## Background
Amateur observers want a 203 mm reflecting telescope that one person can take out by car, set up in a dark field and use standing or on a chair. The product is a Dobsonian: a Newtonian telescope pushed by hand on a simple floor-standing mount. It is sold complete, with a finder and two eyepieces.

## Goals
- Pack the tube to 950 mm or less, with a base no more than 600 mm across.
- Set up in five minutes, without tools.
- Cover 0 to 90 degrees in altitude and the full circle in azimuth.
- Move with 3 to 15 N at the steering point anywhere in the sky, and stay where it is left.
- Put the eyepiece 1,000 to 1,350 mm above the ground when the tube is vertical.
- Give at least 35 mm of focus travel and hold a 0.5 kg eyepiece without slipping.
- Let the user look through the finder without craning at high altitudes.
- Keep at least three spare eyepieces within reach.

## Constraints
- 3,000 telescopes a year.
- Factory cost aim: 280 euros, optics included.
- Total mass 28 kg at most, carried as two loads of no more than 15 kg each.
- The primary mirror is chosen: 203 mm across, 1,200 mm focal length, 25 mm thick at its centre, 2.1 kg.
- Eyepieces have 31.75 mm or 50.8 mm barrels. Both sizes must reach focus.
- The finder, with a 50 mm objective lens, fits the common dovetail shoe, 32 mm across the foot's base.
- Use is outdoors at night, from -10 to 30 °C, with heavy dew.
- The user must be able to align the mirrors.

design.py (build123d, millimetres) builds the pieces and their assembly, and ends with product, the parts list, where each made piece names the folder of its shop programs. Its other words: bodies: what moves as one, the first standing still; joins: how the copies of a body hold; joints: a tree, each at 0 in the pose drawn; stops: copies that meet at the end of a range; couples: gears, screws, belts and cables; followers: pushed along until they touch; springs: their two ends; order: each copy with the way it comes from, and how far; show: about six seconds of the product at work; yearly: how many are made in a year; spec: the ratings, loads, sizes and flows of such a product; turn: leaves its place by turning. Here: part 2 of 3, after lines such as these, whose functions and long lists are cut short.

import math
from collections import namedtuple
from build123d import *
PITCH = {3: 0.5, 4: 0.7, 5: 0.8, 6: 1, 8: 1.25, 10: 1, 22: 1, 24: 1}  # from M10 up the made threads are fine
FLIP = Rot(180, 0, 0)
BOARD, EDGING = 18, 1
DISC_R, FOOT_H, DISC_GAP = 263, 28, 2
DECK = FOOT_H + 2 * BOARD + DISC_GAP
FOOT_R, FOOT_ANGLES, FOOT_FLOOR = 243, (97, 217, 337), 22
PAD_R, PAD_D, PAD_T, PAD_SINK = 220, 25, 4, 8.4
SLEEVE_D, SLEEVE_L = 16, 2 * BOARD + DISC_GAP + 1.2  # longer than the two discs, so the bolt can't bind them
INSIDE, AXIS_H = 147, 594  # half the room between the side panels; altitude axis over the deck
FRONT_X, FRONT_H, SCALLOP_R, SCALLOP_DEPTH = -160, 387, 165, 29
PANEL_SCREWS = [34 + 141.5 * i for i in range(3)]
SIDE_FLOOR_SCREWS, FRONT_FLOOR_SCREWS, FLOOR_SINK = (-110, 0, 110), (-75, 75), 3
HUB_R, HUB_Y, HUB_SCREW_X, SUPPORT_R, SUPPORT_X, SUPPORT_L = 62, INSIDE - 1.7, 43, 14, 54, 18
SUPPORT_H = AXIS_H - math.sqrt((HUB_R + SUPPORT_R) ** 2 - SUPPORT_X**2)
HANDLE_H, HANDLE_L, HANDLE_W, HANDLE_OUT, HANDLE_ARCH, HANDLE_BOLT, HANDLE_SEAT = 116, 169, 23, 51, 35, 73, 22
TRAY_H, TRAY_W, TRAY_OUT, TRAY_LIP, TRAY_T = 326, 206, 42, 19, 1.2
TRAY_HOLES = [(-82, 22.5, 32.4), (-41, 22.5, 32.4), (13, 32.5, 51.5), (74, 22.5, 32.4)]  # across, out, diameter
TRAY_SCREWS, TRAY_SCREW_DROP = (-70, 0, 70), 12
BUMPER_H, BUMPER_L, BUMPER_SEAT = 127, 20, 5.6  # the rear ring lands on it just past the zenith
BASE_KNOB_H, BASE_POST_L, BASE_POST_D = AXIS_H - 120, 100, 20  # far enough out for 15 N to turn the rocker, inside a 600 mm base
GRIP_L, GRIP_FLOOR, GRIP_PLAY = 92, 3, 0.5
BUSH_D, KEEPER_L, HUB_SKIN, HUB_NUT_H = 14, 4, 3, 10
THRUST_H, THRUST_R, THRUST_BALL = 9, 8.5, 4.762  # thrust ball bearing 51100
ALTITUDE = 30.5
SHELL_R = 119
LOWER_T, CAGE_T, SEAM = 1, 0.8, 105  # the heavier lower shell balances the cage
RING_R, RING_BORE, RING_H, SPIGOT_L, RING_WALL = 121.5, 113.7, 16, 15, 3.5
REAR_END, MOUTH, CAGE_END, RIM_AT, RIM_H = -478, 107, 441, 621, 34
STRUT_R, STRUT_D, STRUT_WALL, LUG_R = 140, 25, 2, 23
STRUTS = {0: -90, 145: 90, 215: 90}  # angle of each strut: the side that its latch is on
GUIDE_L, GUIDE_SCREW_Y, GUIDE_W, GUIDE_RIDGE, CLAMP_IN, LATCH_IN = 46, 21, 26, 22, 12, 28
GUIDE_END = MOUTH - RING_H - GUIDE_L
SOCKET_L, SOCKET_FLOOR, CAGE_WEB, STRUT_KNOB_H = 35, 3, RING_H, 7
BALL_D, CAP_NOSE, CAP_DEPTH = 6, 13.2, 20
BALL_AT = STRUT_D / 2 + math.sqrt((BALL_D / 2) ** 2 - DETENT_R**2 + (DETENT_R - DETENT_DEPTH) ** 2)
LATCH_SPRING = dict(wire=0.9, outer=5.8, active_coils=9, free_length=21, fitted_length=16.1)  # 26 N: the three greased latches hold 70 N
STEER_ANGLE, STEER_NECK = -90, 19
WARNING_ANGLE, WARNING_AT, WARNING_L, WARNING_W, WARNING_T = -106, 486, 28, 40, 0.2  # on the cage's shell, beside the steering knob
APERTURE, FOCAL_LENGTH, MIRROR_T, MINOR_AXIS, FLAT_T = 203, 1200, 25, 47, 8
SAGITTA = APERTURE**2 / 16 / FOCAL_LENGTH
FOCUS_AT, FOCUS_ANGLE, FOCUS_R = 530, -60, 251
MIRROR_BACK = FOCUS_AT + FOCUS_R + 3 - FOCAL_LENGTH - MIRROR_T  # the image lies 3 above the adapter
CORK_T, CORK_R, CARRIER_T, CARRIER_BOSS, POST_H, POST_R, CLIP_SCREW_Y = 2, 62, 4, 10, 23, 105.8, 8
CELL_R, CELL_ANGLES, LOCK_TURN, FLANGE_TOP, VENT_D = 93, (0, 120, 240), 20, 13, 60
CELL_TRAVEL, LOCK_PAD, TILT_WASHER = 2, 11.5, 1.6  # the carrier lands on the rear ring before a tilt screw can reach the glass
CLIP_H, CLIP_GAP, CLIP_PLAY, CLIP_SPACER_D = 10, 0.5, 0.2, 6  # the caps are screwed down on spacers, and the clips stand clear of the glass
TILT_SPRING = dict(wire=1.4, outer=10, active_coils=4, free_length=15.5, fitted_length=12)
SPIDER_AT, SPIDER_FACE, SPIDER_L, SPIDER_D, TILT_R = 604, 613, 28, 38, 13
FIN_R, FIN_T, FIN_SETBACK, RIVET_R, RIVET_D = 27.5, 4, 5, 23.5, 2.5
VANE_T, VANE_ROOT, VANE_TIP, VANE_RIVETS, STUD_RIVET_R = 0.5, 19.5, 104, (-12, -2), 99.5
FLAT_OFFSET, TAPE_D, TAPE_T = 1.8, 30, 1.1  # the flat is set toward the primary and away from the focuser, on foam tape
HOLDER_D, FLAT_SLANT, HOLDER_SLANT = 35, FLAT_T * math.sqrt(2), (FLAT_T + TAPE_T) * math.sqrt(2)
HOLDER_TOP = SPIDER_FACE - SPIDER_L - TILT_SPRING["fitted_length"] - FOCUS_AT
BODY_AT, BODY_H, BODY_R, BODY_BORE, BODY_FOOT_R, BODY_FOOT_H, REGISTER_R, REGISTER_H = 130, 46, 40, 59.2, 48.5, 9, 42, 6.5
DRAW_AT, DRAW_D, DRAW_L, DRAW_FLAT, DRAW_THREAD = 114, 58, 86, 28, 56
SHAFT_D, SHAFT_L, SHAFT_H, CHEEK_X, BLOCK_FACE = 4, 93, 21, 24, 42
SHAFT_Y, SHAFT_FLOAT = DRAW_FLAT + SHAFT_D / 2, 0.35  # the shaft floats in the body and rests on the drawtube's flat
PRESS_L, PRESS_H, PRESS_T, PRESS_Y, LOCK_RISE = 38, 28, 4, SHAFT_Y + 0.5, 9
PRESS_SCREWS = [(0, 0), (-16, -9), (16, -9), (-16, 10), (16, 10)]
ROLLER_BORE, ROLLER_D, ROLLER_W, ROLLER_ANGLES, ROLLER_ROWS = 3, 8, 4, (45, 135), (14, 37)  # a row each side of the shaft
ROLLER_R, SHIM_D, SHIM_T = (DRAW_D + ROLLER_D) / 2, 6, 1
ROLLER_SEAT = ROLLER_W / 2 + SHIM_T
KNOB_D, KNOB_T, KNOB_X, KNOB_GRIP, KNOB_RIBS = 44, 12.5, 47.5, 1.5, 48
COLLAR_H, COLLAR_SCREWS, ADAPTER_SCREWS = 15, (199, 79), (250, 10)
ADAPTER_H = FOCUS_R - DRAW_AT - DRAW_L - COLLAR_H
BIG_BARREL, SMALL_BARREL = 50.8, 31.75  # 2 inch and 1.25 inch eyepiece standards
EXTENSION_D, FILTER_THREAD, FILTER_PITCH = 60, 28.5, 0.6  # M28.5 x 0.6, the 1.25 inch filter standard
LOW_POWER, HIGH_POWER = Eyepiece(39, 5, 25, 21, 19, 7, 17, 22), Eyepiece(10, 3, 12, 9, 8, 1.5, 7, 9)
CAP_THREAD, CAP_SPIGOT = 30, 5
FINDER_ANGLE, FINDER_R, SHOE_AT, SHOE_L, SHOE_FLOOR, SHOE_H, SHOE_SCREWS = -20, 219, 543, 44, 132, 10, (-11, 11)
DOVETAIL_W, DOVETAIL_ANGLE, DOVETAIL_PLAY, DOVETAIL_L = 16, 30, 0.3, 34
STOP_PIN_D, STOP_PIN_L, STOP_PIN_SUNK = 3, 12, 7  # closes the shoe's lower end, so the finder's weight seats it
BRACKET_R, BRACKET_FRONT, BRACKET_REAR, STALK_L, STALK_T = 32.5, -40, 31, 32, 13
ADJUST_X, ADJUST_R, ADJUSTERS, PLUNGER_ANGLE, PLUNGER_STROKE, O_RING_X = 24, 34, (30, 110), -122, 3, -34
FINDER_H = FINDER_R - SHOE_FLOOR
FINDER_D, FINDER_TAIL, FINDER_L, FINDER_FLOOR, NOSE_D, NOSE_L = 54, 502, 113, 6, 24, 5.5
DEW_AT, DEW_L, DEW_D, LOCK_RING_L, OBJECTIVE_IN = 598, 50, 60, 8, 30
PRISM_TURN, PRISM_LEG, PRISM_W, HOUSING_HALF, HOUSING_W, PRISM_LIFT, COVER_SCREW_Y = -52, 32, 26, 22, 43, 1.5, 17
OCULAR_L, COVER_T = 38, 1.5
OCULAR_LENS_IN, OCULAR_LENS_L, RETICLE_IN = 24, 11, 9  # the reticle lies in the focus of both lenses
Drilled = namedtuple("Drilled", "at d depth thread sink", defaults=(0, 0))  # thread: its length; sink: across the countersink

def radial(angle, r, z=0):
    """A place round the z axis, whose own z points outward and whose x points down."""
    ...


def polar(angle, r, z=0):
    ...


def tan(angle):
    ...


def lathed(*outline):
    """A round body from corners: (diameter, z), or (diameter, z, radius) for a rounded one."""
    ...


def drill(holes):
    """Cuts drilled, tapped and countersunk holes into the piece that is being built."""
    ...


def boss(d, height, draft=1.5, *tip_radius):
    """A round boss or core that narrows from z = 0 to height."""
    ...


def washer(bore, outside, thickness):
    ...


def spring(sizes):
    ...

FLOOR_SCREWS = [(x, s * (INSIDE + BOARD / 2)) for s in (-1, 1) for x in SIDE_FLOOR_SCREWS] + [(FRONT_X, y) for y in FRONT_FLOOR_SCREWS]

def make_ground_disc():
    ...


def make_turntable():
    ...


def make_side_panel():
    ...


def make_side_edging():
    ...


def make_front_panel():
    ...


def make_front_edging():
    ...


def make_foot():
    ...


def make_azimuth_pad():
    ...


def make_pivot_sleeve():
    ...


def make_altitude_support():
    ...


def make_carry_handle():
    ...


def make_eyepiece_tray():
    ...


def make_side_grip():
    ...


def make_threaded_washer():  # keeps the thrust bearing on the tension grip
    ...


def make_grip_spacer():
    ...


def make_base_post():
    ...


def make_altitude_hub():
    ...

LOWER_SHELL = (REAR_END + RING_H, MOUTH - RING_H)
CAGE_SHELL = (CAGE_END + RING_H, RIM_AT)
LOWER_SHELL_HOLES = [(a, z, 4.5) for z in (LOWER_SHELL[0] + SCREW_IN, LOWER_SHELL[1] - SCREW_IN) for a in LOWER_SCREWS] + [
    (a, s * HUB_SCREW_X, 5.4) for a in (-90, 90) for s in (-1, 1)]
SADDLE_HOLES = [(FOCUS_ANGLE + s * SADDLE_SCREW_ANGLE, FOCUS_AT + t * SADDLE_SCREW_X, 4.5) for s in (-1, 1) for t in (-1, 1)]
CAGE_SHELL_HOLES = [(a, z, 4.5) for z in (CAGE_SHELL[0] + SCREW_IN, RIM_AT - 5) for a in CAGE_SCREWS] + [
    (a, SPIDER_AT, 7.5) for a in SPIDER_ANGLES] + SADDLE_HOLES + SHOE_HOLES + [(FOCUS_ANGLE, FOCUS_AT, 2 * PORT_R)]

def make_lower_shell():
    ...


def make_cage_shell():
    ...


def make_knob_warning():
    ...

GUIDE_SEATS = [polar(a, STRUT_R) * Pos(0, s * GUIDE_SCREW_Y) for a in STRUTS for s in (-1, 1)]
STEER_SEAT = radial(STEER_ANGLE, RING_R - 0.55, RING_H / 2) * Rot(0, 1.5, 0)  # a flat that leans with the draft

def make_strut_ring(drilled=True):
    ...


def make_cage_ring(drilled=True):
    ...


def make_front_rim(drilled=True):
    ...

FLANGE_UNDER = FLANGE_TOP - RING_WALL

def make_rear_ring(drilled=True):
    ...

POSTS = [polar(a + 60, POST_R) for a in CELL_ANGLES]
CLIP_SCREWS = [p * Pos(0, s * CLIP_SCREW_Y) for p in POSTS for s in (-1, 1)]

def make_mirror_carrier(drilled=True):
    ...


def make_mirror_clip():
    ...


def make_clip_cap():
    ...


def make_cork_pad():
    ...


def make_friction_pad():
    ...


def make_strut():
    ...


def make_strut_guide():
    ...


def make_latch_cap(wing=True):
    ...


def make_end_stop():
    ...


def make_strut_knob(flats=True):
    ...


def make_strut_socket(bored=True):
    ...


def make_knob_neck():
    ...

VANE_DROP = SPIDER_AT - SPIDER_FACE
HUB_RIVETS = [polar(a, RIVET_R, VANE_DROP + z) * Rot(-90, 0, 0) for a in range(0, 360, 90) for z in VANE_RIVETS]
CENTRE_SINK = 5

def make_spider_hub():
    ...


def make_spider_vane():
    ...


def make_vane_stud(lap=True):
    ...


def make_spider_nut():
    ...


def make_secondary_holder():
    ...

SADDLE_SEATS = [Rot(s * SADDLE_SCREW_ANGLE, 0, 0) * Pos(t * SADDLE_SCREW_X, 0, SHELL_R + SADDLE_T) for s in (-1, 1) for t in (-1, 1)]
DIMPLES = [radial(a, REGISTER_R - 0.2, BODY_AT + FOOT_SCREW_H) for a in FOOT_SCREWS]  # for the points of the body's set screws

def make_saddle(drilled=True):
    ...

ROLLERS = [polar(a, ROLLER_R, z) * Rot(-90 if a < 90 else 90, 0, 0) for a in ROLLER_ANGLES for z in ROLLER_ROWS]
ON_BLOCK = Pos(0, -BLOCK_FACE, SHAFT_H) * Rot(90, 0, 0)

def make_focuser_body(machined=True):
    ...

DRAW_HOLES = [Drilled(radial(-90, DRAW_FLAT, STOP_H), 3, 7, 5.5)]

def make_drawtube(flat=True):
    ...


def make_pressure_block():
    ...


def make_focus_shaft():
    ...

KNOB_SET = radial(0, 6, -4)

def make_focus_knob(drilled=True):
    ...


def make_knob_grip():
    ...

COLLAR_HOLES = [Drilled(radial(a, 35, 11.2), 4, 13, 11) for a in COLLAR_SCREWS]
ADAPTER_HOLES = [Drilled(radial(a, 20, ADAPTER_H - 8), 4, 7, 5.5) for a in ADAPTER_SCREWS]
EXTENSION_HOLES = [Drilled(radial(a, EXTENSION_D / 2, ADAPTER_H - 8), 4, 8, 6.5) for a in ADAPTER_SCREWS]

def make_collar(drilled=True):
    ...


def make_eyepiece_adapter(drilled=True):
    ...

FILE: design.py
def make_extension_tube(drilled=True):  # takes the adapter's place, and holds a 2 inch eyepiece at the same height
    with BuildPart() as tube:
        add(lathed((47, -18), (BIG_BARREL - 1, -18), (BIG_BARREL, -17.5), (BIG_BARREL, 0), (EXTENSION_D, 0), (EXTENSION_D, ADAPTER_H - 0.5), (EXTENSION_D - 1, ADAPTER_H),
                   (BIG_BARREL + 1.1, ADAPTER_H), (BIG_BARREL + 0.1, ADAPTER_H - 0.5), (BIG_BARREL + 0.1, 2.5), (47, 2.5)))
        drill(EXTENSION_HOLES if drilled else [])
    return tube.part

def lens_seat(eyepiece):
    return eyepiece.body + eyepiece.cap - eyepiece.sunk - eyepiece.lens_l


def make_eyepiece_body(eyepiece):
    top, seat, end = eyepiece.body, lens_seat(eyepiece), -22
    stop, bore = seat - eyepiece.focus, FILTER_THREAD - FILTER_PITCH
    return lathed((FILTER_THREAD, end), (SMALL_BARREL - 1, end), (SMALL_BARREL, end + 0.5), (SMALL_BARREL, 0), (34, 0), (35, 0.5), (35, top), (CAP_THREAD, top), (CAP_THREAD, top - 4.5),
                  (CAP_THREAD + 0.4, top - 4.5), (CAP_THREAD + 0.4, top - 6), (eyepiece.lens_d + 0.1, top - 6), (eyepiece.lens_d + 0.1, seat), (eyepiece.lens_d - 1.5, seat),
                  (eyepiece.lens_d - 1.5, stop + 1), (eyepiece.field, stop), (eyepiece.field, stop - 0.5), (bore, stop - 2), (bore, end + 6), (FILTER_THREAD + 0.4, end + 6),
                  (FILTER_THREAD + 0.4, end + 4.5), (FILTER_THREAD, end + 4.5))


def make_eye_cap(eyepiece):
    top, lens = eyepiece.cap, eyepiece.cap - eyepiece.sunk
    return lathed((eyepiece.lens_d + 0.1, -CAP_SPIGOT), (CAP_THREAD - 1, -CAP_SPIGOT), (CAP_THREAD, 0.5 - CAP_SPIGOT), (CAP_THREAD, -1.1), (CAP_THREAD - 1.1, -1.1),
                  (CAP_THREAD - 1.1, 0.4), (35, 0.4), (35, top - 1.5), (32, top), (eyepiece.eye + 4, top), (eyepiece.eye, lens + 0.8), (eyepiece.eye, lens), (eyepiece.lens_d + 0.1, lens))


# Finder

SHOE_DRILLED_AT = [Pos(x, 0, SHOE_FLOOR) for x in SHOE_SCREWS]
SHOE_WALL = 6.5
SHOE_LOCK = Pos(-5, DOVETAIL_W - DOVETAIL_PLAY, SHOE_FLOOR) * Rot(DOVETAIL_ANGLE - 90, 0, 0) * Pos(0, -4.5)  # on the foot's flank
SHOE_STOP = Pos((DOVETAIL_L + STOP_PIN_D) / 2, 0, SHOE_FLOOR)
SHOE_DRILLED = [Drilled(p * Pos(0, 0, -0.2), 4.5, 12, sink=9) for p in SHOE_DRILLED_AT] + [
    Drilled(SHOE_LOCK * Pos(0, 0, SHOE_WALL), 4, 9.5, 8), Drilled(SHOE_STOP, STOP_PIN_D - 0.02, STOP_PIN_SUNK + 0.5)]


def shoe_section():
    lean, top, inner = SHOE_H * tan(DOVETAIL_ANGLE), SHOE_FLOOR + SHOE_H, DOVETAIL_W + DOVETAIL_PLAY
    half = [(inner + SHOE_WALL, 114), (inner + SHOE_WALL, SHOE_FLOOR), (inner + SHOE_WALL - lean, top), (inner - lean, top), (inner, SHOE_FLOOR)]
    with BuildSketch() as section:
        Polygon(*half, *[(-y, z) for y, z in half[::-1]], align=None)
        Circle(SHELL_R, mode=Mode.SUBTRACT)
        with Locations((0, SHELL_R)):
            RectangleRounded(24, 7, 1, mode=Mode.SUBTRACT)  # it stands on two feet
        fillet(section.vertices().group_by(Axis.Y)[-1], 1)
    return section.sketch


def make_finder_shoe():
    with BuildPart() as shoe:
        extrude(Plane.YZ * shoe_section(), SHOE_L / 2, both=True)
        drill(SHOE_DRILLED)
    return shoe.part


PLATE_HOLES = [Drilled(Pos(x, 0, SHELL_R), 4, 10, 8) for x in SHOE_SCREWS]


def plate_section():
    with BuildSketch() as section:
        Circle(SHELL_R - CAGE_T)
        with Locations((0, SHELL_R - 5.4)):
            Rectangle(32, 10, align=(Align.CENTER, Align.MIN), mode=Mode.INTERSECT)
    return section.sketch


def make_shoe_plate():  # spreads the finder's load inside the thin shell
    with BuildPart() as plate:
        extrude(Plane.YZ * plate_section(), SHOE_L / 2, both=True)
        drill(PLATE_HOLES)
    return plate.part


def on_bracket(angle, r):
    return Pos(ADJUST_X, 0, FINDER_H) * Rot(-angle, 0, 0) * Pos(0, 0, r)


ALONG_FINDER = Pos(0, 0, FINDER_H) * Rot(0, 90, 0)
BRACKET_HOLES = [Drilled(on_bracket(a, ADJUST_R), 4, 8.5, 7) for a in ADJUSTERS] + [Drilled(on_bracket(PLUNGER_ANGLE, ADJUST_R), 8, 10, 7.5)]


def bracket_cores():
    """The bore in front of the rubber ring and behind it, and the hollow of the stalk."""
    with BuildPart() as stalk:
        with BuildSketch():
            RectangleRounded(STALK_L - 7, STALK_T - 4.5, 2.5)
        extrude(amount=FINDER_H - BRACKET_R - 1, taper=0.7)
    waist = Pos(0, 0, O_RING_X)
    return [ALONG_FINDER * waist * boss(57, BRACKET_FRONT - O_RING_X, -3), ALONG_FINDER * waist * boss(57, BRACKET_REAR - O_RING_X, -1.2), stalk.part]


def make_finder_bracket(drilled=True):
    neck, lean, end = FINDER_H - BRACKET_R + 4, SHOE_H * tan(DOVETAIL_ANGLE), DOVETAIL_L / 2
    with BuildPart() as bracket:
        with BuildSketch(Plane.YZ):
            half = [(DOVETAIL_W, 0), (DOVETAIL_W - lean, SHOE_H), (STALK_T / 2, SHOE_H + 3), (STALK_T / 2, neck)]
            Polygon(*half, *[(-y, z) for y, z in half[::-1]], align=None)
        extrude(amount=end, both=True)
        with BuildSketch(Plane.XZ):
            half = [(end, -5), (end, SHOE_H + 3), (STALK_L / 2 - 1, neck + 5)]
            Polygon(*half, *[(-x, z) for x, z in half[::-1]], align=None)
        extrude(amount=DOVETAIL_W + 1, both=True, taper=2, mode=Mode.INTERSECT)
        add(ALONG_FINDER * Pos(0, 0, BRACKET_FRONT) * boss(2 * BRACKET_R, BRACKET_REAR - BRACKET_FRONT, 0))
        for angle in (*ADJUSTERS, PLUNGER_ANGLE):
            pad, side = on_bracket(angle, ADJUST_R), 9 if angle > 0 else 11
            with BuildSketch(Plane(pad)):
                Rectangle(side, side)
            with BuildSketch(Plane(Pos(0, math.copysign(12, -angle)) * pad)):
                Rectangle(side + 2, side + 2)
            loft()
        add(bracket_cores(), mode=Mode.SUBTRACT)
        drill(BRACKET_HOLES if drilled else [])
    return bracket.part


O_RING_IN = SHOE_AT - O_RING_X - FINDER_TAIL
THREAD_IN = DEW_AT - LOCK_RING_L - FINDER_TAIL - 4


def nose():
    return [(19, -NOSE_L), (NOSE_D - 1.2, -NOSE_L), (NOSE_D, 0.6 - NOSE_L), (NOSE_D, -1.5), (NOSE_D - 1.4, -1.5), (NOSE_D - 1.4, 0)]


def make_finder_tube():
    d = FINDER_D
    return lathed(*nose(), (48, 0), (48, 3), (d - 2, 3), (d, 4), (d, O_RING_IN - 2.1), (52, O_RING_IN - 2.1), (52, O_RING_IN + 2.1), (d, O_RING_IN + 2.1), (d, THREAD_IN - 2),
                  (d - 1.4, THREAD_IN - 2), (d - 1.4, THREAD_IN), (d, THREAD_IN), (d, FINDER_L - 0.7), (d - 1.4, FINDER_L), (49, FINDER_L), (49, FINDER_FLOOR), (19, FINDER_FLOOR))


def make_lock_ring():
    return lathed((FINDER_D, 0), (DEW_D - 1, 0), (DEW_D, 0.5), (DEW_D, LOCK_RING_L - 0.5), (DEW_D - 1, LOCK_RING_L), (FINDER_D, LOCK_RING_L))


def make_dew_cap():
    seat = OBJECTIVE_IN
    return lathed((FINDER_D, 0), (DEW_D - 1, 0), (DEW_D, 0.5), (DEW_D, DEW_L - 0.5), (DEW_D - 1, DEW_L), (56, DEW_L), (56, seat + 11), (50.1, seat + 11), (50.1, seat), (47, seat),
                  (47, seat - 3), (FINDER_D + 0.4, seat - 3), (FINDER_D + 0.4, seat - 5), (FINDER_D, seat - 5))


PORTS = [Pos(0, 0, PRISM_LIFT) * Rot(0, s * 45, 0) for s in (-1, 1)]  # toward the objective and toward the eye
HOUSING_HOLES = [Drilled(p * Pos(0, 0, HOUSING_HALF), NOSE_D, 9, 8.5) for p in PORTS] + [Drilled(Pos(0, s * COVER_SCREW_Y) * FLIP, 3, 9, 7) for s in (-1, 1)]


def roof(half, width, land):
    """A gable whose two square faces lie half from the prism's centre."""
    apex = PRISM_LIFT + half * math.sqrt(2)
    with BuildPart() as gable:
        with BuildSketch():
            RectangleRounded(2 * (apex - land), width, 2)
        extrude(amount=apex, taper=1.5)
        with BuildSketch(Plane.XZ):
            Polygon((-apex, 0), (apex, 0), (0, apex), align=None)
        extrude(amount=width, both=True, mode=Mode.INTERSECT)
    return gable.part


def make_prism_housing(drilled=True):
    with BuildPart() as housing:
        add(roof(HOUSING_HALF, HOUSING_W, 2.5))
        fillet(housing.edges().filter_by(Axis.Y).sort_by(Axis.Z)[-1], 1.5)
        with BuildPart(mode=Mode.SUBTRACT):
            add(roof(PRISM_LEG / 2, HOUSING_W - 6, 0.5))
            with GridLocations(0, 2 * COVER_SCREW_Y, 1, 2):
                add(boss(6.4, 25, -1), mode=Mode.SUBTRACT)
        drill(HOUSING_HOLES if drilled else [])
    return housing.part


def cover_outline():
    with BuildSketch() as outline:
        RectangleRounded(60, HOUSING_W, 2)
        with GridLocations(0, 2 * COVER_SCREW_Y, 1, 2):
            Circle(1.7, mode=Mode.SUBTRACT)
    return outline.sketch


def make_prism_cover():
    with BuildPart() as cover:
        extrude(cover_outline(), COVER_T)
    return cover.part


def make_finder_eyepiece():
    top, lens = OCULAR_L, OCULAR_LENS_IN + OCULAR_LENS_L
    return lathed(*nose(), (34, 0), (34, 2), (32, 3), (29, 3), (25, top - 1), (23, top), (18, top), (18, top - 2), (13, top - 2), (13, lens), (15.1, lens),
                  (15.1, RETICLE_IN + 2), (18.1, RETICLE_IN + 2), (18.1, 0), (19, 0))


# Bought parts


def shank(d, length, point=False):
    return [(0, -length), (0.2 * d, -length), (d, 0.8 * d - length)] if point else [(0, -length), (0.8 * d, -length), (d, 0.1 * d - length)]


def driven(body, top, key=0, cross=0):
    """A screw with its hexagon socket or cross recess."""
    with BuildPart() as screw:
        add(body)
        with BuildSketch(Plane.XY.offset(top)):
            if key:
                RegularPolygon(key / 2, 6, major_radius=False)
            else:
                Rectangle(cross, cross / 4.5)
                Rectangle(cross / 4.5, cross)
        extrude(amount=-0.6 * (key or 0.7 * cross), mode=Mode.SUBTRACT)
    return screw.part


def make_pan_screw(d, length, head, high, point=False):
    return driven(lathed(*shank(d, length, point), (d, 0), (head, 0), (head, 0.45 * high), (0.85 * head, 0.8 * high), (0.6 * head, high), (0, high)), high, cross=0.55 * head)


def make_cap_screw(d, length, head, high, key, point=False):
    return driven(lathed(*shank(d, length, point), (d, 0), (head, 0), (head, 0.85 * high), (head - 0.3 * high, high), (0, high)), high, key)


def make_sunk_screw(d, length, head, key=0):
    return driven(lathed(*shank(d, length, not key), (d, (d - head) / 2), (head, 0), (0, 0)), 0, key, cross=0.55 * head)


def make_set_screw(d, length):
    return driven(lathed(*shank(d, length), (d, 0), (0, 0)), 0, d / 2)


def make_cone_screw(d, length):
    return driven(lathed((0, -length), (d, d / 2 - length), (d, 0), (0, 0)), 0, d / 2)


def make_thumb_screw(d, length, head, high):
    return lathed(*shank(d, length), (d, 0), (head - 0.8, 0), (head, 0.4), (head, high - 0.4), (head - 0.8, high), (0, high))


def make_nut(d, flats, high, bore=True):
    with BuildPart() as nut:
        with BuildSketch():
            RegularPolygon(flats / 2, 6, major_radius=False)
        extrude(amount=high)
        if bore:
            Hole(d / 2)
    return nut.part


def make_bolt(d, length, flats, high):
    with BuildPart() as bolt:
        add([make_nut(d, flats, high, bore=False), lathed(*shank(d, length), (d, 0), (0, 0))])
    return bolt.part


def make_tommy_screw():
    with BuildPart() as screw:
        add(make_thumb_screw(6, 12, 10, 10))
        with Locations((5, 0, 6)):
            Cylinder(1.6, 32, rotation=(0, 90, 0))
            with GridLocations(32, 0, 2, 1):
                Sphere(2.8)
    return screw.part


def make_rivet():
    grip = FIN_T + VANE_T
    return lathed((0, 1.5), (3, 1.1), (4.4, 0), (RIVET_D, 0), (RIVET_D, -grip), (4.4, -grip), (3, -grip - 1.1), (0, -grip - 1.5))


def make_plunger():
    with BuildPart() as body:
        add(lathed((3.6, 0), (6.4, 0), (8, -0.8), (8, -21.2), (6.4, -22), (0, -22), (0, -16.6), (4.8, -16.6), (4.8, -1.2), (3.6, -1.2)))
        with BuildSketch(Plane.XY.offset(-22)):
            RegularPolygon(1.25, 6, major_radius=False)
        extrude(amount=2.5, mode=Mode.SUBTRACT)
    return body.part


def make_plunger_pin():
    return lathed((0, PLUNGER_STROKE), (3.5, PLUNGER_STROKE, 1.5), (3.5, -1.2), (4.6, -1.2), (4.6, -2.8), (0, -2.8))


def make_flange_nut(bore=True):
    with BuildPart() as nut:
        add([make_nut(10, 15, HUB_NUT_H, bore=False), lathed((0, 0), (21.8, 0), (21.8, 1.5), (15, 3), (0, 3))])
        if bore:
            Hole(5)
    return nut.part


def make_bumper_washer():
    return lathed((5.3, -BUMPER_SEAT), (12.6, -BUMPER_SEAT), (12.6, 1 - BUMPER_SEAT), (5.3, 1 - BUMPER_SEAT))


def make_bumper():
    with BuildPart() as bumper:
        add(lathed((5.3, 0), (25, 0), (21, -BUMPER_L, 1.9), (11, -BUMPER_L), (11, -BUMPER_SEAT), (5.3, -BUMPER_SEAT)))
        add(make_bumper_washer(), mode=Mode.SUBTRACT)
    return bumper.part


def make_roller_outer_ring():
    """With its two shields, which lie below the faces."""
    w = ROLLER_W
    return lathed((4.5, 0.3), (6.8, 0.3), (6.8, 0), (ROLLER_D, 0), (ROLLER_D, w), (6.8, w), (6.8, w - 0.3), (4.5, w - 0.3))


def make_thrust_washer(bore, outside):
    with BuildPart() as ring:
        add(washer(bore, outside, (THRUST_H - 0.55 * THRUST_BALL) / 2))
        fillet(ring.edges().filter_by(GeomType.CIRCLE).group_by(Axis.Z)[0], 0.3)
        with Locations((0, 0, THRUST_H / 2 + 0.02 * THRUST_BALL - 0.02)):
            Torus(THRUST_R, 0.52 * THRUST_BALL, mode=Mode.SUBTRACT)
    return ring.part

def make_thrust_balls():
    with BuildPart() as balls:
        Cylinder(THRUST_R + 0.58 * THRUST_BALL, 0.35 * THRUST_BALL)
        Hole(THRUST_R - 0.58 * THRUST_BALL)
        with PolarLocations(THRUST_R, 10):
            Sphere(THRUST_BALL / 2)
    return Pos(0, 0, THRUST_H / 2) * balls.part


def make_ball_knob():
    with BuildPart() as knob:
        with Locations((0, 0, 13)):
            Sphere(16)
        split(bisect_by=Plane.XY)
        Hole(3, 12)
    return knob.part

def make_lens(d, edge, front):
    """Glass with its flat back on z = 0, and a face that bulges by front."""
    with BuildPart() as lens:
        with BuildSketch(Plane.XZ):
            with BuildLine():
                Polyline((0, edge + front), (0, 0), (d / 2, 0), (d / 2, edge))
                TangentArc((0, edge + front), (d / 2, edge), tangent=(1, 0)) if front else Line((0, edge), (d / 2, edge))
            make_face()
        revolve(axis=Axis.Z)
    return lens.part


def make_secondary_mirror():
    with BuildPart() as mirror:
        Cylinder(MINOR_AXIS / 2, 100)
        split(bisect_by=Plane((0, 0, 0), z_dir=(-1, 0, 1)))
        split(bisect_by=Plane((0, 0, FLAT_SLANT), z_dir=(1, 0, -1)))
    return mirror.part


def make_prism():
    half = PRISM_LEG / math.sqrt(2)
    with BuildPart() as prism:
        with BuildSketch(Plane.XZ):
            Polygon((-half, 0), (half, 0), (0, half), align=None)
        extrude(amount=PRISM_W / 2, both=True)
    return prism.part


# Where each copy stands

DECK_AT = Pos(0, 0, DECK)
SIDES = [Pos(0, y, DECK) * Rot(90, 0, 0) for y in (-INSIDE, INSIDE + BOARD)]
FRONT = Plane((FRONT_X + BOARD / 2, 0, DECK), x_dir=(0, -1, 0), z_dir=(-1, 0, 0)).location
FACE = FRONT * Pos(0, 0, BOARD)
TUBE = Pos(0, 0, DECK + AXIS_H) * Rot(0, ALTITUDE - 90, 0)
TRUNNIONS = [TUBE * radial(a, 0) for a in (-90, 90)]
OUTER = INSIDE + BOARD
THRUST_BEARING = ("Thrust bearing seat", "Thrust bearing balls", "Thrust bearing race")
GRIPS = [p * Pos(0, 0, OUTER + 2 + thrust) for p, thrust in zip(TRUNNIONS, (THRUST_H, GRIP_PLAY))]  # the first sets the tension; the second turns with the tube
BUMPER = FRONT * Pos(0, BUMPER_H)
SUPPORTS = [Pos(x * SUPPORT_X, s * INSIDE, DECK + SUPPORT_H) * Rot(s * 90, 0, 0) for s in (-1, 1) for x in (-1, 1)]
BASE_POSTS = [Pos(0, s * OUTER, DECK + BASE_KNOB_H) * Rot(-s * 90, 0, 0) for s in (-1, 1)]
BOLTS = [FACE * Pos(0, HANDLE_H + s * HANDLE_BOLT) for s in (-1, 1)]
CARRIER = TUBE * Pos(0, 0, MIRROR_BACK - CORK_T)
LUGS = [TUBE * polar(a, STRUT_R) for a in STRUTS]
GUIDES = [p * Pos(0, 0, MOUTH - RING_H) for p in LUGS]
LATCHES = [p * radial(side, 0, -LATCH_IN) for p, side in zip(GUIDES, STRUTS.values())]
LATCH_SPRING_AT = CAP_NOSE + CAP_DEPTH - LATCH_SPRING["fitted_length"]
SPIDER = TUBE * Rot(0, 0, FOCUS_ANGLE) * Pos(0, 0, SPIDER_FACE)
ARMS = [SPIDER * polar(a, 0, VANE_DROP) for a in range(0, 360, 90)]
SECONDARY = TUBE * Rot(0, 0, FOCUS_ANGLE) * Pos(0, 0, FOCUS_AT)
FOCUSER = TUBE * radial(FOCUS_ANGLE, 0, FOCUS_AT)
BODY = FOCUSER * Pos(0, 0, BODY_AT)
SHAFT = BODY * Pos(0, -SHAFT_Y, SHAFT_H)
KNOBS = [SHAFT * Rot(0, s * 90, 0) * Pos(0, 0, KNOB_X) * Rot(0, 0, -90) for s in (-1, 1)]
COLLAR = FOCUSER * Pos(0, 0, DRAW_AT + DRAW_L)
ADAPTER = COLLAR * Pos(0, 0, COLLAR_H)
IN_FOCUSER = FOCUSER * Pos(0, 0, FOCUS_R)
IN_TRAY = FACE * Pos(TRAY_HOLES[0][0], TRAY_H, TRAY_HOLES[0][1]) * Rot(-90, 0, 0)
EXTENSION = DECK_AT * Pos(60, -100, 18)  # out of use, it stands in the rocker
SHOE = TUBE * radial(FINDER_ANGLE, 0, SHOE_AT)
BRACKET = SHOE * Pos(0, -DOVETAIL_PLAY, SHOE_FLOOR)
FINDER = TUBE * polar(FINDER_ANGLE, FINDER_R) * Pos(0, -DOVETAIL_PLAY)
HOUSING = FINDER * Rot(0, 0, PRISM_TURN) * Pos(0, 0, FINDER_TAIL - HOUSING_HALF) * Rot(0, 45, 0) * Pos(0, 0, -PRISM_LIFT)
OCULAR = HOUSING * PORTS[1] * Pos(0, 0, HOUSING_HALF)


def on_shell(holes, r=SHELL_R):
    return [TUBE * radial(a, r, z) for a, z, _ in holes]


AT = {
    "Ground disc": [Pos(0, 0, FOOT_H)],
    "Turntable": [Pos(0, 0, DECK - BOARD)],
    "Disc edging": [Pos(0, 0, FOOT_H), Pos(0, 0, DECK - BOARD)],
    "Foot": [polar(a, FOOT_R, FOOT_H) for a in FOOT_ANGLES],
    "Foot screw": [polar(a, FOOT_R, FOOT_H - FOOT_FLOOR) * FLIP for a in FOOT_ANGLES],
    "Azimuth pad": [polar(a, PAD_R, DECK - BOARD - PAD_T) for a in FOOT_ANGLES],
    "Pad screw": [polar(a, PAD_R, DECK - BOARD - (PAD_SINK - 6) / 2) for a in FOOT_ANGLES],
    "Pivot sleeve": [Pos(0, 0, FOOT_H)],
    "Pivot washer": [Pos(0, 0, FOOT_H) * FLIP, Pos(0, 0, FOOT_H + SLEEVE_L)],
    "Pivot bolt": [Pos(0, 0, FOOT_H - 2.5) * FLIP],
    "Pivot nut": [Pos(0, 0, FOOT_H + SLEEVE_L + 2.5)],
    "Side panel": SIDES,
    "Side edging": SIDES,
    "Front panel": [FRONT],
    "Front edging": [FRONT],
    "Panel screw": [Pos(FRONT_X, s * OUTER, DECK + h) * Rot(-s * 90, 0, 0) for s in (-1, 1) for h in PANEL_SCREWS],
    "Floor screw": [Pos(x, y, DECK - BOARD + FLOOR_SINK) * FLIP for x, y in FLOOR_SCREWS],
    "Altitude support": SUPPORTS,
    "Support screw": [p * Pos(0, 0, -BOARD) * FLIP for p in SUPPORTS],
    "Support nut": [p * Pos(0, 0, 3.5) for p in SUPPORTS],
    "Carry handle": [FACE * Pos(0, HANDLE_H)],
    "Handle bolt": [p * Pos(0, 0, HANDLE_SEAT) for p in BOLTS],
    "Handle washer": [p * Pos(0, 0, -BOARD) * FLIP for p in BOLTS],
    "Handle nut": [p * Pos(0, 0, -BOARD - 1.6) * FLIP for p in BOLTS],
    "Bumper": [BUMPER],
    "Bumper washer": [BUMPER],
    "Bumper screw": [BUMPER * Pos(0, 0, -BUMPER_SEAT) * FLIP],
    "Eyepiece tray": [FACE * Pos(0, TRAY_H)],
    "Tray screw": [FACE * Pos(x, TRAY_H - TRAY_SCREW_DROP, TRAY_T) for x in TRAY_SCREWS],
    "Base post": BASE_POSTS,
    "Post screw": [p * Pos(0, 0, -BOARD) * FLIP for p in BASE_POSTS],
    "Base knob": [p * Pos(0, 0, BASE_POST_L) for p in BASE_POSTS],
    "Side grip": GRIPS,
    "Grip bolt": [p * Pos(0, 0, GRIP_FLOOR) for p in GRIPS],
    "Grip washer": [p * Pos(0, 0, -2) for p in GRIPS],
    **{part: [TRUNNIONS[0] * Pos(0, 0, OUTER)] for part in THRUST_BEARING},
    "Threaded washer": [TRUNNIONS[0] * Pos(0, 0, OUTER - GRIP_PLAY - KEEPER_L)],
    "Grip spacer": [TRUNNIONS[1] * Pos(0, 0, HUB_Y - HUB_SKIN)],
    "Altitude hub": [p * Pos(0, 0, HUB_Y) for p in TRUNNIONS],
    "Hub nut": [p * Pos(0, 0, HUB_Y - HUB_SKIN) * FLIP for p in TRUNNIONS],
    "Friction pad": [p * Pos(0, 0, HUB_Y) for p in TRUNNIONS],
    "Hub screw": [p * FLIP for p in on_shell(LOWER_SHELL_HOLES[12:], SHELL_R - LOWER_T - 0.05)],
    "Lower shell": [TUBE * Pos(0, 0, LOWER_SHELL[0])],
    "Rear ring": [TUBE * Pos(0, 0, REAR_END)],
    "Rear ring screw": on_shell(LOWER_SHELL_HOLES[:6]),
    "Strut ring": [TUBE * Pos(0, 0, MOUTH) * FLIP],
    "Strut ring screw": on_shell(LOWER_SHELL_HOLES[6:12]),
    "Mirror carrier": [CARRIER],
    "Cork pad": [CARRIER * polar(a, CORK_R) for a in CELL_ANGLES],
    "Primary mirror": [TUBE * Pos(0, 0, MIRROR_BACK)],
    "Mirror clip": [CARRIER * p * Pos(0, 0, POST_H) for p in POSTS],
    "Clip spacer": [CARRIER * p * Pos(0, 0, POST_H) for p in CLIP_SCREWS],
    "Clip cap": [CARRIER * p * Pos(0, 0, POST_H + CLIP_H) for p in POSTS],
    "Clip screw": [CARRIER * p * Pos(0, 0, POST_H + CLIP_H + 1) for p in CLIP_SCREWS],
    "Cell spring": [TUBE * polar(a, CELL_R, REAR_END + FLANGE_TOP) for a in CELL_ANGLES],
    "Tilt washer": [TUBE * polar(a, CELL_R, REAR_END + FLANGE_UNDER) * FLIP for a in CELL_ANGLES],
    "Tilt screw": [TUBE * polar(a, CELL_R, REAR_END + FLANGE_UNDER - TILT_WASHER) * FLIP for a in CELL_ANGLES],
    "Cell lock screw": [CARRIER * polar(a + LOCK_TURN, CELL_R, -LOCK_PAD - 16) * FLIP for a in CELL_ANGLES],
    "Strut guide": GUIDES,
    "Guide screw": [TUBE * p * Pos(0, 0, MOUTH - 5) for p in GUIDE_SEATS],
    "Clamp screw": [p * radial(0, STRUT_D / 2 + 12, -CLAMP_IN) * Rot(0, 0, turn) for p, turn in zip(GUIDES, (0, -40, 100))],
    "Latch ball": [p * Pos(0, 0, BALL_AT) for p in LATCHES],
    "Latch spring": [p * Pos(0, 0, LATCH_SPRING_AT) for p in LATCHES],
    "Latch cap": [p * Pos(0, 0, CAP_NOSE) for p in LATCHES],
    "Strut": [p * Pos(0, 0, GUIDE_END) for p in LUGS],
    "End stop": [p * Pos(0, 0, GUIDE_END) * FLIP for p in LUGS],
    "Strut socket": [p * Pos(0, 0, CAGE_END) for p in LUGS],
    "Strut knob": [p * Pos(0, 0, CAGE_END + CAGE_WEB) for p in LUGS],
    "Cage ring": [TUBE * Pos(0, 0, CAGE_END)],
    "Cage shell": [TUBE * Pos(0, 0, CAGE_SHELL[0])],
    "Front rim": [TUBE * Pos(0, 0, RIM_AT) * FLIP],
    "Cage ring screw": on_shell(CAGE_SHELL_HOLES[:6]),
    "Rim screw": on_shell(CAGE_SHELL_HOLES[6:12]),
    "Knob neck": [TUBE * Pos(0, 0, CAGE_END) * STEER_SEAT],
    "Steering knob": [TUBE * Pos(0, 0, CAGE_END) * STEER_SEAT * Pos(0, 0, STEER_NECK)],
    "Knob warning": [TUBE * radial(WARNING_ANGLE, 0, WARNING_AT)],
    "Spider hub": [SPIDER],
    "Spider vane": [p * Pos(0, VANE_T) * Rot(90, 0, 0) for p in ARMS],
    "Vane stud": [p * radial(0, STUD_RIVET_R) for p in ARMS],
    "Vane rivet": [p * Pos(0, 0, VANE_T) for p in [SPIDER * q for q in HUB_RIVETS] + [q * Pos(STUD_RIVET_R, 0) * Rot(-90, 0, 0) for q in ARMS]],
    "Spider nut": [p * radial(0, SHELL_R) for p in ARMS],
    "Secondary holder": [SECONDARY],
    "Mirror tape": [SECONDARY * Pos(0, 0, HOLDER_SLANT) * Rot(0, 135, 0)],
    "Secondary mirror": [SECONDARY * Pos(-FLAT_OFFSET, 0, -FLAT_OFFSET)],
    "Holder spring": [SECONDARY * Pos(0, 0, HOLDER_TOP)],
    "Centre screw": [SPIDER * Pos(0, 0, -CENTRE_SINK)],
    "Holder tilt screw": [SECONDARY * polar(a, TILT_R, HOLDER_TOP + 25) for a in CELL_ANGLES],
    "Saddle": [FOCUSER],
    "Saddle screw": [FOCUSER * p for p in SADDLE_SEATS],
    "Saddle nut": [p * FLIP for p in on_shell(SADDLE_HOLES, SHELL_R - CAGE_T - 0.03)],
    "Focuser body": [BODY],
    "Body set screw": [FOCUSER * p * Pos(0, 0, 6.5) for p in DIMPLES],
    "Roller shim": [BODY * p * Pos(0, 0, -ROLLER_SEAT) for p in ROLLERS],
    "Roller screw": [BODY * p * Pos(0, 0, ROLLER_W / 2) for p in ROLLERS],
    "Roller inner ring": [BODY * p * Pos(0, 0, -ROLLER_W / 2) for p in ROLLERS],
    "Roller outer ring": [BODY * p * Pos(0, 0, -ROLLER_W / 2) for p in ROLLERS],
    "Pressure block": [BODY * Pos(0, -PRESS_Y, SHAFT_H) * Rot(-90, 0, 0) * Rot(0, 0, 180)],
    "Pressure screw": [BODY * ON_BLOCK * Pos(x, z, PRESS_Y + PRESS_T + 6 - BLOCK_FACE) for x, z in PRESS_SCREWS],
    "Focus lock screw": [BODY * ON_BLOCK * Pos(0, LOCK_RISE, DRAW_FLAT + 20 - BLOCK_FACE)],
    "Focus shaft": [SHAFT * Rot(0, 90, 0) * Pos(0, 0, -SHAFT_L / 2)],
    "Focus knob": KNOBS,
    "Knob grip": [p * Pos(0, 0, 0.75) for p in KNOBS],
    "Knob set screw": [p * KNOB_SET for p in KNOBS],
    "Drawtube": [FOCUSER * Pos(0, 0, DRAW_AT)],
    "Stop screw": [FOCUSER * Pos(0, 0, DRAW_AT) * DRAW_HOLES[0].at],
    "Collar": [COLLAR],
    "Collar screw": [COLLAR * h.at * Pos(0, 0, BIG_BARREL / 2 + 12 - 35) for h in COLLAR_HOLES],
    "Eyepiece adapter": [ADAPTER],
    "Adapter screw": [ADAPTER * h.at * Pos(0, 0, SMALL_BARREL / 2 + 6 - 20) for h in ADAPTER_HOLES],
    "Extension tube": [EXTENSION],
    "Extension screw": [EXTENSION * h.at * Pos(0, 0, (BIG_BARREL - EXTENSION_D) / 2 + 6) for h in EXTENSION_HOLES],
    "Long eyepiece body": [IN_FOCUSER],
    "Long eyepiece lenses": [IN_FOCUSER * Pos(0, 0, lens_seat(LOW_POWER))],
    "Long eye cap": [IN_FOCUSER * Pos(0, 0, LOW_POWER.body)],
    "Short eyepiece body": [IN_TRAY],
    "Short eyepiece lenses": [IN_TRAY * Pos(0, 0, lens_seat(HIGH_POWER))],
    "Short eye cap": [IN_TRAY * Pos(0, 0, HIGH_POWER.body)],
    "Finder shoe": [SHOE],
    "Shoe plate": [SHOE],
    "Shoe plate screw": [SHOE * p * Pos(0, 0, -0.2) for p in SHOE_DRILLED_AT],
    "Shoe stop": [SHOE * SHOE_STOP * Pos(0, 0, -STOP_PIN_SUNK)],
    "Shoe screw": [SHOE * SHOE_LOCK * Pos(0, 0, 12)],
    "Finder bracket": [BRACKET],
    "Finder screw": [BRACKET * on_bracket(a, FINDER_D / 2 + 16) for a in ADJUSTERS],
    "Finder plunger": [BRACKET * on_bracket(PLUNGER_ANGLE, FINDER_D / 2 + PLUNGER_STROKE / 2) * FLIP],
    "Plunger pin": [BRACKET * on_bracket(PLUNGER_ANGLE, FINDER_D / 2 + PLUNGER_STROKE) * FLIP],
    "Finder O-ring": [FINDER * Pos(0, 0, FINDER_TAIL + O_RING_IN)],
    "Finder tube": [FINDER * Pos(0, 0, FINDER_TAIL)],
    "Lock ring": [FINDER * Pos(0, 0, DEW_AT - LOCK_RING_L)],
    "Dew cap": [FINDER * Pos(0, 0, DEW_AT)],
    "Finder objective": [FINDER * Pos(0, 0, DEW_AT + OBJECTIVE_IN)],
    "Prism housing": [HOUSING],
    "Prism": [HOUSING * Pos(0, 0, PRISM_LIFT)],
    "Prism pad": [HOUSING],
    "Prism cover": [HOUSING * FLIP],

    "Cover screw": [HOUSING * Pos(0, s * COVER_SCREW_Y, -COVER_T) * FLIP for s in (-1, 1)],
    "Finder eyepiece": [OCULAR],
    "Reticle": [OCULAR * Pos(0, 0, RETICLE_IN)],
    "Finder eye lens": [OCULAR * Pos(0, 0, OCULAR_LENS_IN)],
}


def copies(name, piece):
    return [place * piece for place in AT[name]]


if __name__ == "__main__":
    ring_screw, board_screw = make_pan_screw(4, 5, 8, 3.1), make_cap_screw(6, 50, 14, 2, 4, point=True)
    barrel_screw = make_thumb_screw(4, 6, 7, 7)
    assembly = Compound(children=[
        *copies("Ground disc", make_ground_disc()),  # Ground disc
        *copies("Turntable", make_turntable()),  # Turntable

        *copies("Disc edging", washer(2 * DISC_R, 2 * (DISC_R + EDGING), BOARD)),  # Disc edging
        *copies("Foot", make_foot()),  # Foot
        *copies("Foot screw", make_pan_screw(4.8, 38, 9.1, 4, point=True)),  # Foot screw
        *copies("Azimuth pad", make_azimuth_pad()),  # Azimuth pad
        *copies("Pad screw", make_sunk_screw(3, 16, 6)),  # Pad screw
        *copies("Pivot sleeve", make_pivot_sleeve()),  # Pivot sleeve
        *copies("Pivot washer", washer(10.5, 30, 2.5)),  # Pivot washer
        *copies("Pivot bolt", make_bolt(10, 60, 16, 6.4)),  # Pivot bolt
        *copies("Pivot nut", make_nut(10, 16, 11.4)),  # Pivot nut
        *copies("Side panel", make_side_panel()),  # Side panel
        *copies("Side edging", make_side_edging()),  # Side edging
        *copies("Front panel", make_front_panel()),  # Front panel
        *copies("Front edging", make_front_edging()),  # Front edging
        *copies("Panel screw", board_screw),  # Panel screw
        *copies("Floor screw", board_screw),  # Floor screw
        *copies("Altitude support", make_altitude_support()),  # Altitude support
        *copies("Support screw", make_pan_screw(6, 30, 12, 4.6)),  # Support screw
        *copies("Support nut", make_nut(6, 10, 5.2)),  # Support nut
        *copies("Carry handle", make_carry_handle()),  # Carry handle
        *copies("Handle bolt", make_cap_screw(8, 50, 13, 8, 6)),  # Handle bolt
        *copies("Handle washer", washer(8.4, 16, 1.6)),  # Handle washer
        *copies("Handle nut", make_nut(8, 13, 6.8)),  # Handle nut
        *copies("Bumper", make_bumper()),  # Bumper
        *copies("Bumper washer", make_bumper_washer()),  # Bumper washer
        *copies("Bumper screw", make_pan_screw(4.8, 19, 9.1, 4, point=True)),  # Bumper screw
        *copies("Eyepiece tray", make_eyepiece_tray()),  # Eyepiece tray
        *copies("Tray screw", make_pan_screw(3.5, 16, 6.6, 2.9, point=True)),  # Tray screw
        *copies("Base post", make_base_post()),  # Base post
        *copies("Post screw", make_pan_screw(6, 30, 12, 4.6)),  # Post screw
        *copies("Base knob", make_ball_knob()),  # Base knob
        *copies("Side grip", make_side_grip()),  # Side grip
        *copies("Grip bolt", make_bolt(10, 45, 16, 6.4)),  # Grip bolt
        *copies("Grip washer", washer(10.5, 20, 2)),  # Grip washer
        *copies("Thrust bearing seat", make_thrust_washer(11, 24)),  # Thrust bearing seat
        *copies("Thrust bearing balls", make_thrust_balls()),  # Thrust bearing balls
        *copies("Thrust bearing race", Pos(0, 0, THRUST_H) * FLIP * make_thrust_washer(10, 23.8)),  # Thrust bearing race
        *copies("Threaded washer", make_threaded_washer()),  # Threaded washer
        *copies("Grip spacer", make_grip_spacer()),  # Grip spacer
        *copies("Altitude hub", make_altitude_hub()),  # Altitude hub
        *copies("Hub nut", make_flange_nut()),  # Hub nut
        *copies("Friction pad", make_friction_pad()),  # Friction pad
        *copies("Hub screw", make_pan_screw(4.8, 19, 9.1, 4, point=True)),  # Hub screw
        *copies("Lower shell", make_lower_shell()),  # Lower shell
        *copies("Rear ring", make_rear_ring()),  # Rear ring
        *copies("Rear ring screw", ring_screw),  # Rear ring screw
        *copies("Strut ring", make_strut_ring()),  # Strut ring
        *copies("Strut ring screw", ring_screw),  # Strut ring screw
        *copies("Mirror carrier", make_mirror_carrier()),  # Mirror carrier
        *copies("Cork pad", make_cork_pad()),  # Cork pad
        *copies("Primary mirror", make_lens(APERTURE, MIRROR_T + SAGITTA, -SAGITTA)),  # Primary mirror
        *copies("Mirror clip", make_mirror_clip()),  # Mirror clip
        *copies("Clip spacer", washer(3.2, CLIP_SPACER_D, CLIP_H)),  # Clip spacer
        *copies("Clip cap", make_clip_cap()),  # Clip cap
        *copies("Clip screw", make_pan_screw(3, 16, 5.6, 2.4)),  # Clip screw
        *copies("Cell spring", spring(TILT_SPRING)),  # Cell spring
        *copies("Tilt washer", washer(6.4, 12, TILT_WASHER)),  # Tilt washer
        *copies("Tilt screw", make_thumb_screw(6, 25, 24, 5)),  # Tilt screw
        *copies("Cell lock screw", make_thumb_screw(6, 16, 16, 4)),  # Cell lock screw
        *copies("Strut guide", make_strut_guide()),  # Strut guide
        *copies("Guide screw", make_cap_screw(5, 20, 8.5, 5, 4)),  # Guide screw
        *copies("Clamp screw", make_tommy_screw()),  # Clamp screw
        *copies("Latch ball", Sphere(BALL_D / 2)),  # Latch ball
        *copies("Latch spring", spring(LATCH_SPRING)),  # Latch spring
        *copies("Latch cap", make_latch_cap()),  # Latch cap
        *copies("Strut", make_strut()),  # Strut
        *copies("End stop", make_end_stop()),  # End stop
        *copies("Strut socket", make_strut_socket()),  # Strut socket
        *copies("Strut knob", make_strut_knob()),  # Strut knob
        *copies("Cage ring", make_cage_ring()),  # Cage ring
        *copies("Cage shell", make_cage_shell()),  # Cage shell
        *copies("Front rim", make_front_rim()),  # Front rim
        *copies("Cage ring screw", ring_screw),  # Cage ring screw
        *copies("Rim screw", ring_screw),  # Rim screw
        *copies("Knob neck", make_knob_neck()),  # Knob neck
        *copies("Steering knob", make_ball_knob()),  # Steering knob
        *copies("Knob warning", make_knob_warning()),  # Knob warning
        *copies("Spider hub", make_spider_hub()),  # Spider hub
        *copies("Spider vane", make_spider_vane()),  # Spider vane
        *copies("Vane stud", make_vane_stud()),  # Vane stud
        *copies("Vane rivet", make_rivet()),  # Vane rivet
        *copies("Spider nut", make_spider_nut()),  # Spider nut
        *copies("Secondary holder", make_secondary_holder()),  # Secondary holder
        *copies("Mirror tape", boss(TAPE_D, TAPE_T, 0)),  # Mirror tape
        *copies("Secondary mirror", make_secondary_mirror()),  # Secondary mirror
        *copies("Holder spring", spring(TILT_SPRING)),  # Holder spring
        *copies("Centre screw", make_pan_screw(6, 45, 12, 4.6)),  # Centre screw
        *copies("Holder tilt screw", make_set_screw(4, 25)),  # Holder tilt screw
        *copies("Saddle", make_saddle()),  # Saddle
        *copies("Saddle screw", make_sunk_screw(4, 10, 8.96, 2.5)),  # Saddle screw
        *copies("Saddle nut", make_nut(4, 7, 3.2)),  # Saddle nut
        *copies("Focuser body", make_focuser_body()),  # Focuser body
        *copies("Body set screw", make_cone_screw(4, 8)),  # Body set screw
        *copies("Roller shim", washer(ROLLER_BORE + 0.05, SHIM_D, SHIM_T)),  # Roller shim
        *copies("Roller screw", make_cap_screw(3, 10, 5.5, 3, 2.5)),  # Roller screw
        *copies("Roller inner ring", washer(ROLLER_BORE, 4.4, ROLLER_W)),  # Roller inner ring
        *copies("Roller outer ring", make_roller_outer_ring()),  # Roller outer ring
        *copies("Pressure block", make_pressure_block()),  # Pressure block
        *copies("Pressure screw", make_set_screw(4, 6)),  # Pressure screw
        *copies("Focus lock screw", make_thumb_screw(4, 20, 10, 7)),  # Focus lock screw
        *copies("Focus shaft", make_focus_shaft()),  # Focus shaft
        *copies("Focus knob", make_focus_knob()),  # Focus knob
        *copies("Knob grip", make_knob_grip()),  # Knob grip
        *copies("Knob set screw", make_set_screw(3, 4)),  # Knob set screw
        *copies("Drawtube", make_drawtube()),  # Drawtube
        *copies("Stop screw", make_cap_screw(3, 4, 5.5, 3, 2.5)),  # Stop screw
        *copies("Collar", make_collar()),  # Collar
        *copies("Collar screw", make_thumb_screw(4, 12, 7, 7)),  # Collar screw
        *copies("Eyepiece adapter", make_eyepiece_adapter()),  # Eyepiece adapter
        *copies("Adapter screw", barrel_screw),  # Adapter screw
        *copies("Extension tube", make_extension_tube()),  # Extension tube
        *copies("Extension screw", barrel_screw),  # Extension screw
        *copies("Long eyepiece body", make_eyepiece_body(LOW_POWER)),  # Long eyepiece body
        *copies("Long eyepiece lenses", make_lens(LOW_POWER.lens_d, LOW_POWER.lens_l, 0)),  # Long eyepiece lenses
        *copies("Long eye cap", make_eye_cap(LOW_POWER)),  # Long eye cap
        *copies("Short eyepiece body", make_eyepiece_body(HIGH_POWER)),  # Short eyepiece body
        *copies("Short eyepiece lenses", make_lens(HIGH_POWER.lens_d, HIGH_POWER.lens_l, 0)),  # Short eyepiece lenses
        *copies("Short eye cap", make_eye_cap(HIGH_POWER)),  # Short eye cap
        *copies("Finder shoe", make_finder_shoe()),  # Finder shoe
        *copies("Shoe plate", make_shoe_plate()),  # Shoe plate
        *copies("Shoe plate screw", make_sunk_screw(4, 20, 8.96, 2.5)),  # Shoe plate screw
        *copies("Shoe stop", boss(STOP_PIN_D, STOP_PIN_L, 0)),  # Shoe stop
        *copies("Shoe screw", make_thumb_screw(4, 12, 10, 7)),  # Shoe screw
        *copies("Finder bracket", make_finder_bracket()),  # Finder bracket
        *copies("Finder screw", make_thumb_screw(4, 16, 10, 3.5)),  # Finder screw
        *copies("Finder plunger", make_plunger()),  # Finder plunger
        *copies("Plunger pin", make_plunger_pin()),  # Plunger pin
        *copies("Finder O-ring", Torus(27.5, 1.5)),  # Finder O-ring
        *copies("Finder tube", make_finder_tube()),  # Finder tube
        *copies("Lock ring", make_lock_ring()),  # Lock ring
        *copies("Dew cap", make_dew_cap()),  # Dew cap
        *copies("Finder objective", make_lens(50, 10, 3)),  # Finder objective
        *copies("Prism housing", make_prism_housing()),  # Prism housing
        *copies("Prism", make_prism()),  # Prism
        *copies("Prism pad", make_cork_pad()),  # Prism pad
        *copies("Prism cover", make_prism_cover()),  # Prism cover
        *copies("Cover screw", make_pan_screw(3, 6, 5.6, 2.4)),  # Cover screw
        *copies("Finder eyepiece", make_finder_eyepiece()),  # Finder eyepiece
        *copies("Reticle", make_lens(18, 2, 0)),  # Reticle
        *copies("Finder eye lens", make_lens(15, OCULAR_LENS_L, 0)),  # Finder eye lens
    ])


def made(name, material, finish, **more):
    return {name: {"folder": name.lower().replace(" ", "_"), "material": material, "finish": finish, **more}}


def bought(name, what, finish="zinc steel", **more):
    return {name: {"bought": what, "finish": finish, **more}}


def thread(male, d, pitch, z0, z1):
    return {"male": male, "d": d, "pitch": pitch, "from": [0, 0, z0], "to": [0, 0, z1]}


def screw(name, what, d, length, finish, grams, pitch=None, material="mild steel"):
    return bought(name, what, finish, material=material, grams=grams, threads=[thread(True, d, pitch or PITCH[d], 0, -length)])


def glass(name, what, grams, finish="clear glass"):
    return bought(name, what, finish, material="glass", grams=grams)


def names(*pieces):
    return [f"{piece}-{i + 1}" for piece in pieces for i in range(len(AT[piece]))]


def pairs(first, second, how):
    return [[a, b, how] for a, b in zip(names(first), names(second) * len(AT[first]))]


def point(place, z=0):
    return list((place * Pos(0, 0, z)).position)


def way(place, local=(0, 0, 1)):
    return list((place * Pos(*local)).position - place.position)


def put(*pieces, local=(0, 0, 1), travel=60):
    """A step for each copy, which comes from a direction of its own."""
    return [{"put": [name], "from": way(place, local), "travel": travel} for piece in pieces for name, place in zip(names(piece), AT[piece])]


def group(name, steps, side, travel=80):
    return [{"group": name, "steps": steps}, {"put": ["@" + name], "from": side, "travel": travel}]


def slide(name, on, place, span, **more):
    return {"name": name, "type": "slide", "on": on, "moves": name, "at": point(place), "axis": way(place), "range": span, **more}


def hinge(name, on, place, **more):
    return {"name": name, "type": "hinge", "on": on, "moves": name, "at": point(place), "axis": way(place), **more}


def clamp(name, on, place, pitch, engaged, **more):
    return {"name": name, "type": "screw", "on": on, "moves": name, "at": point(place), "axis": way(place), "pitch": pitch, "range": [0, 360 * engaged / pitch], "comes_out": True, **more}


def ball(name, on, place, swing, turn, **more):
    return {"name": name, "type": "ball", "on": on, "moves": name, "at": point(place), "axis": way(place), "range": {"tilt": [-swing, swing], "lean": [-swing, swing], "turn": [-turn, turn]}, **more}


def clamps(name, on, piece, pitch, engaged):
    return [clamp(f"{name} {i + 1}", on, place, pitch, engaged) for i, place in enumerate(AT[piece])]


def each(name, piece):
    """A body for each copy."""
    return {f"{name} {i + 1}": [copy] for i, copy in enumerate(names(piece))}


def eased(name, piece, angle):
    return dict.fromkeys(each(name, piece), angle)


def seated(name, piece, other):
    """Stops for screws that stand done up against another piece."""
    return [{"joint": joint, "at": 0, "between": [copy, rest]} for joint, (copy, rest, _) in zip(each(name, piece), pairs(piece, other, ""))]


def coils(piece, sizes, first, second):
    return [{"copy": copy, "from": [first, point(place)], "to": [second, point(place, sizes["fitted_length"])]} for copy, place in zip(names(piece), AT[piece])]


ALUMINIUM, DIE_CAST, PROFILE = "aluminium 6061-T6", "aluminium A380", "aluminium 6063-T6"
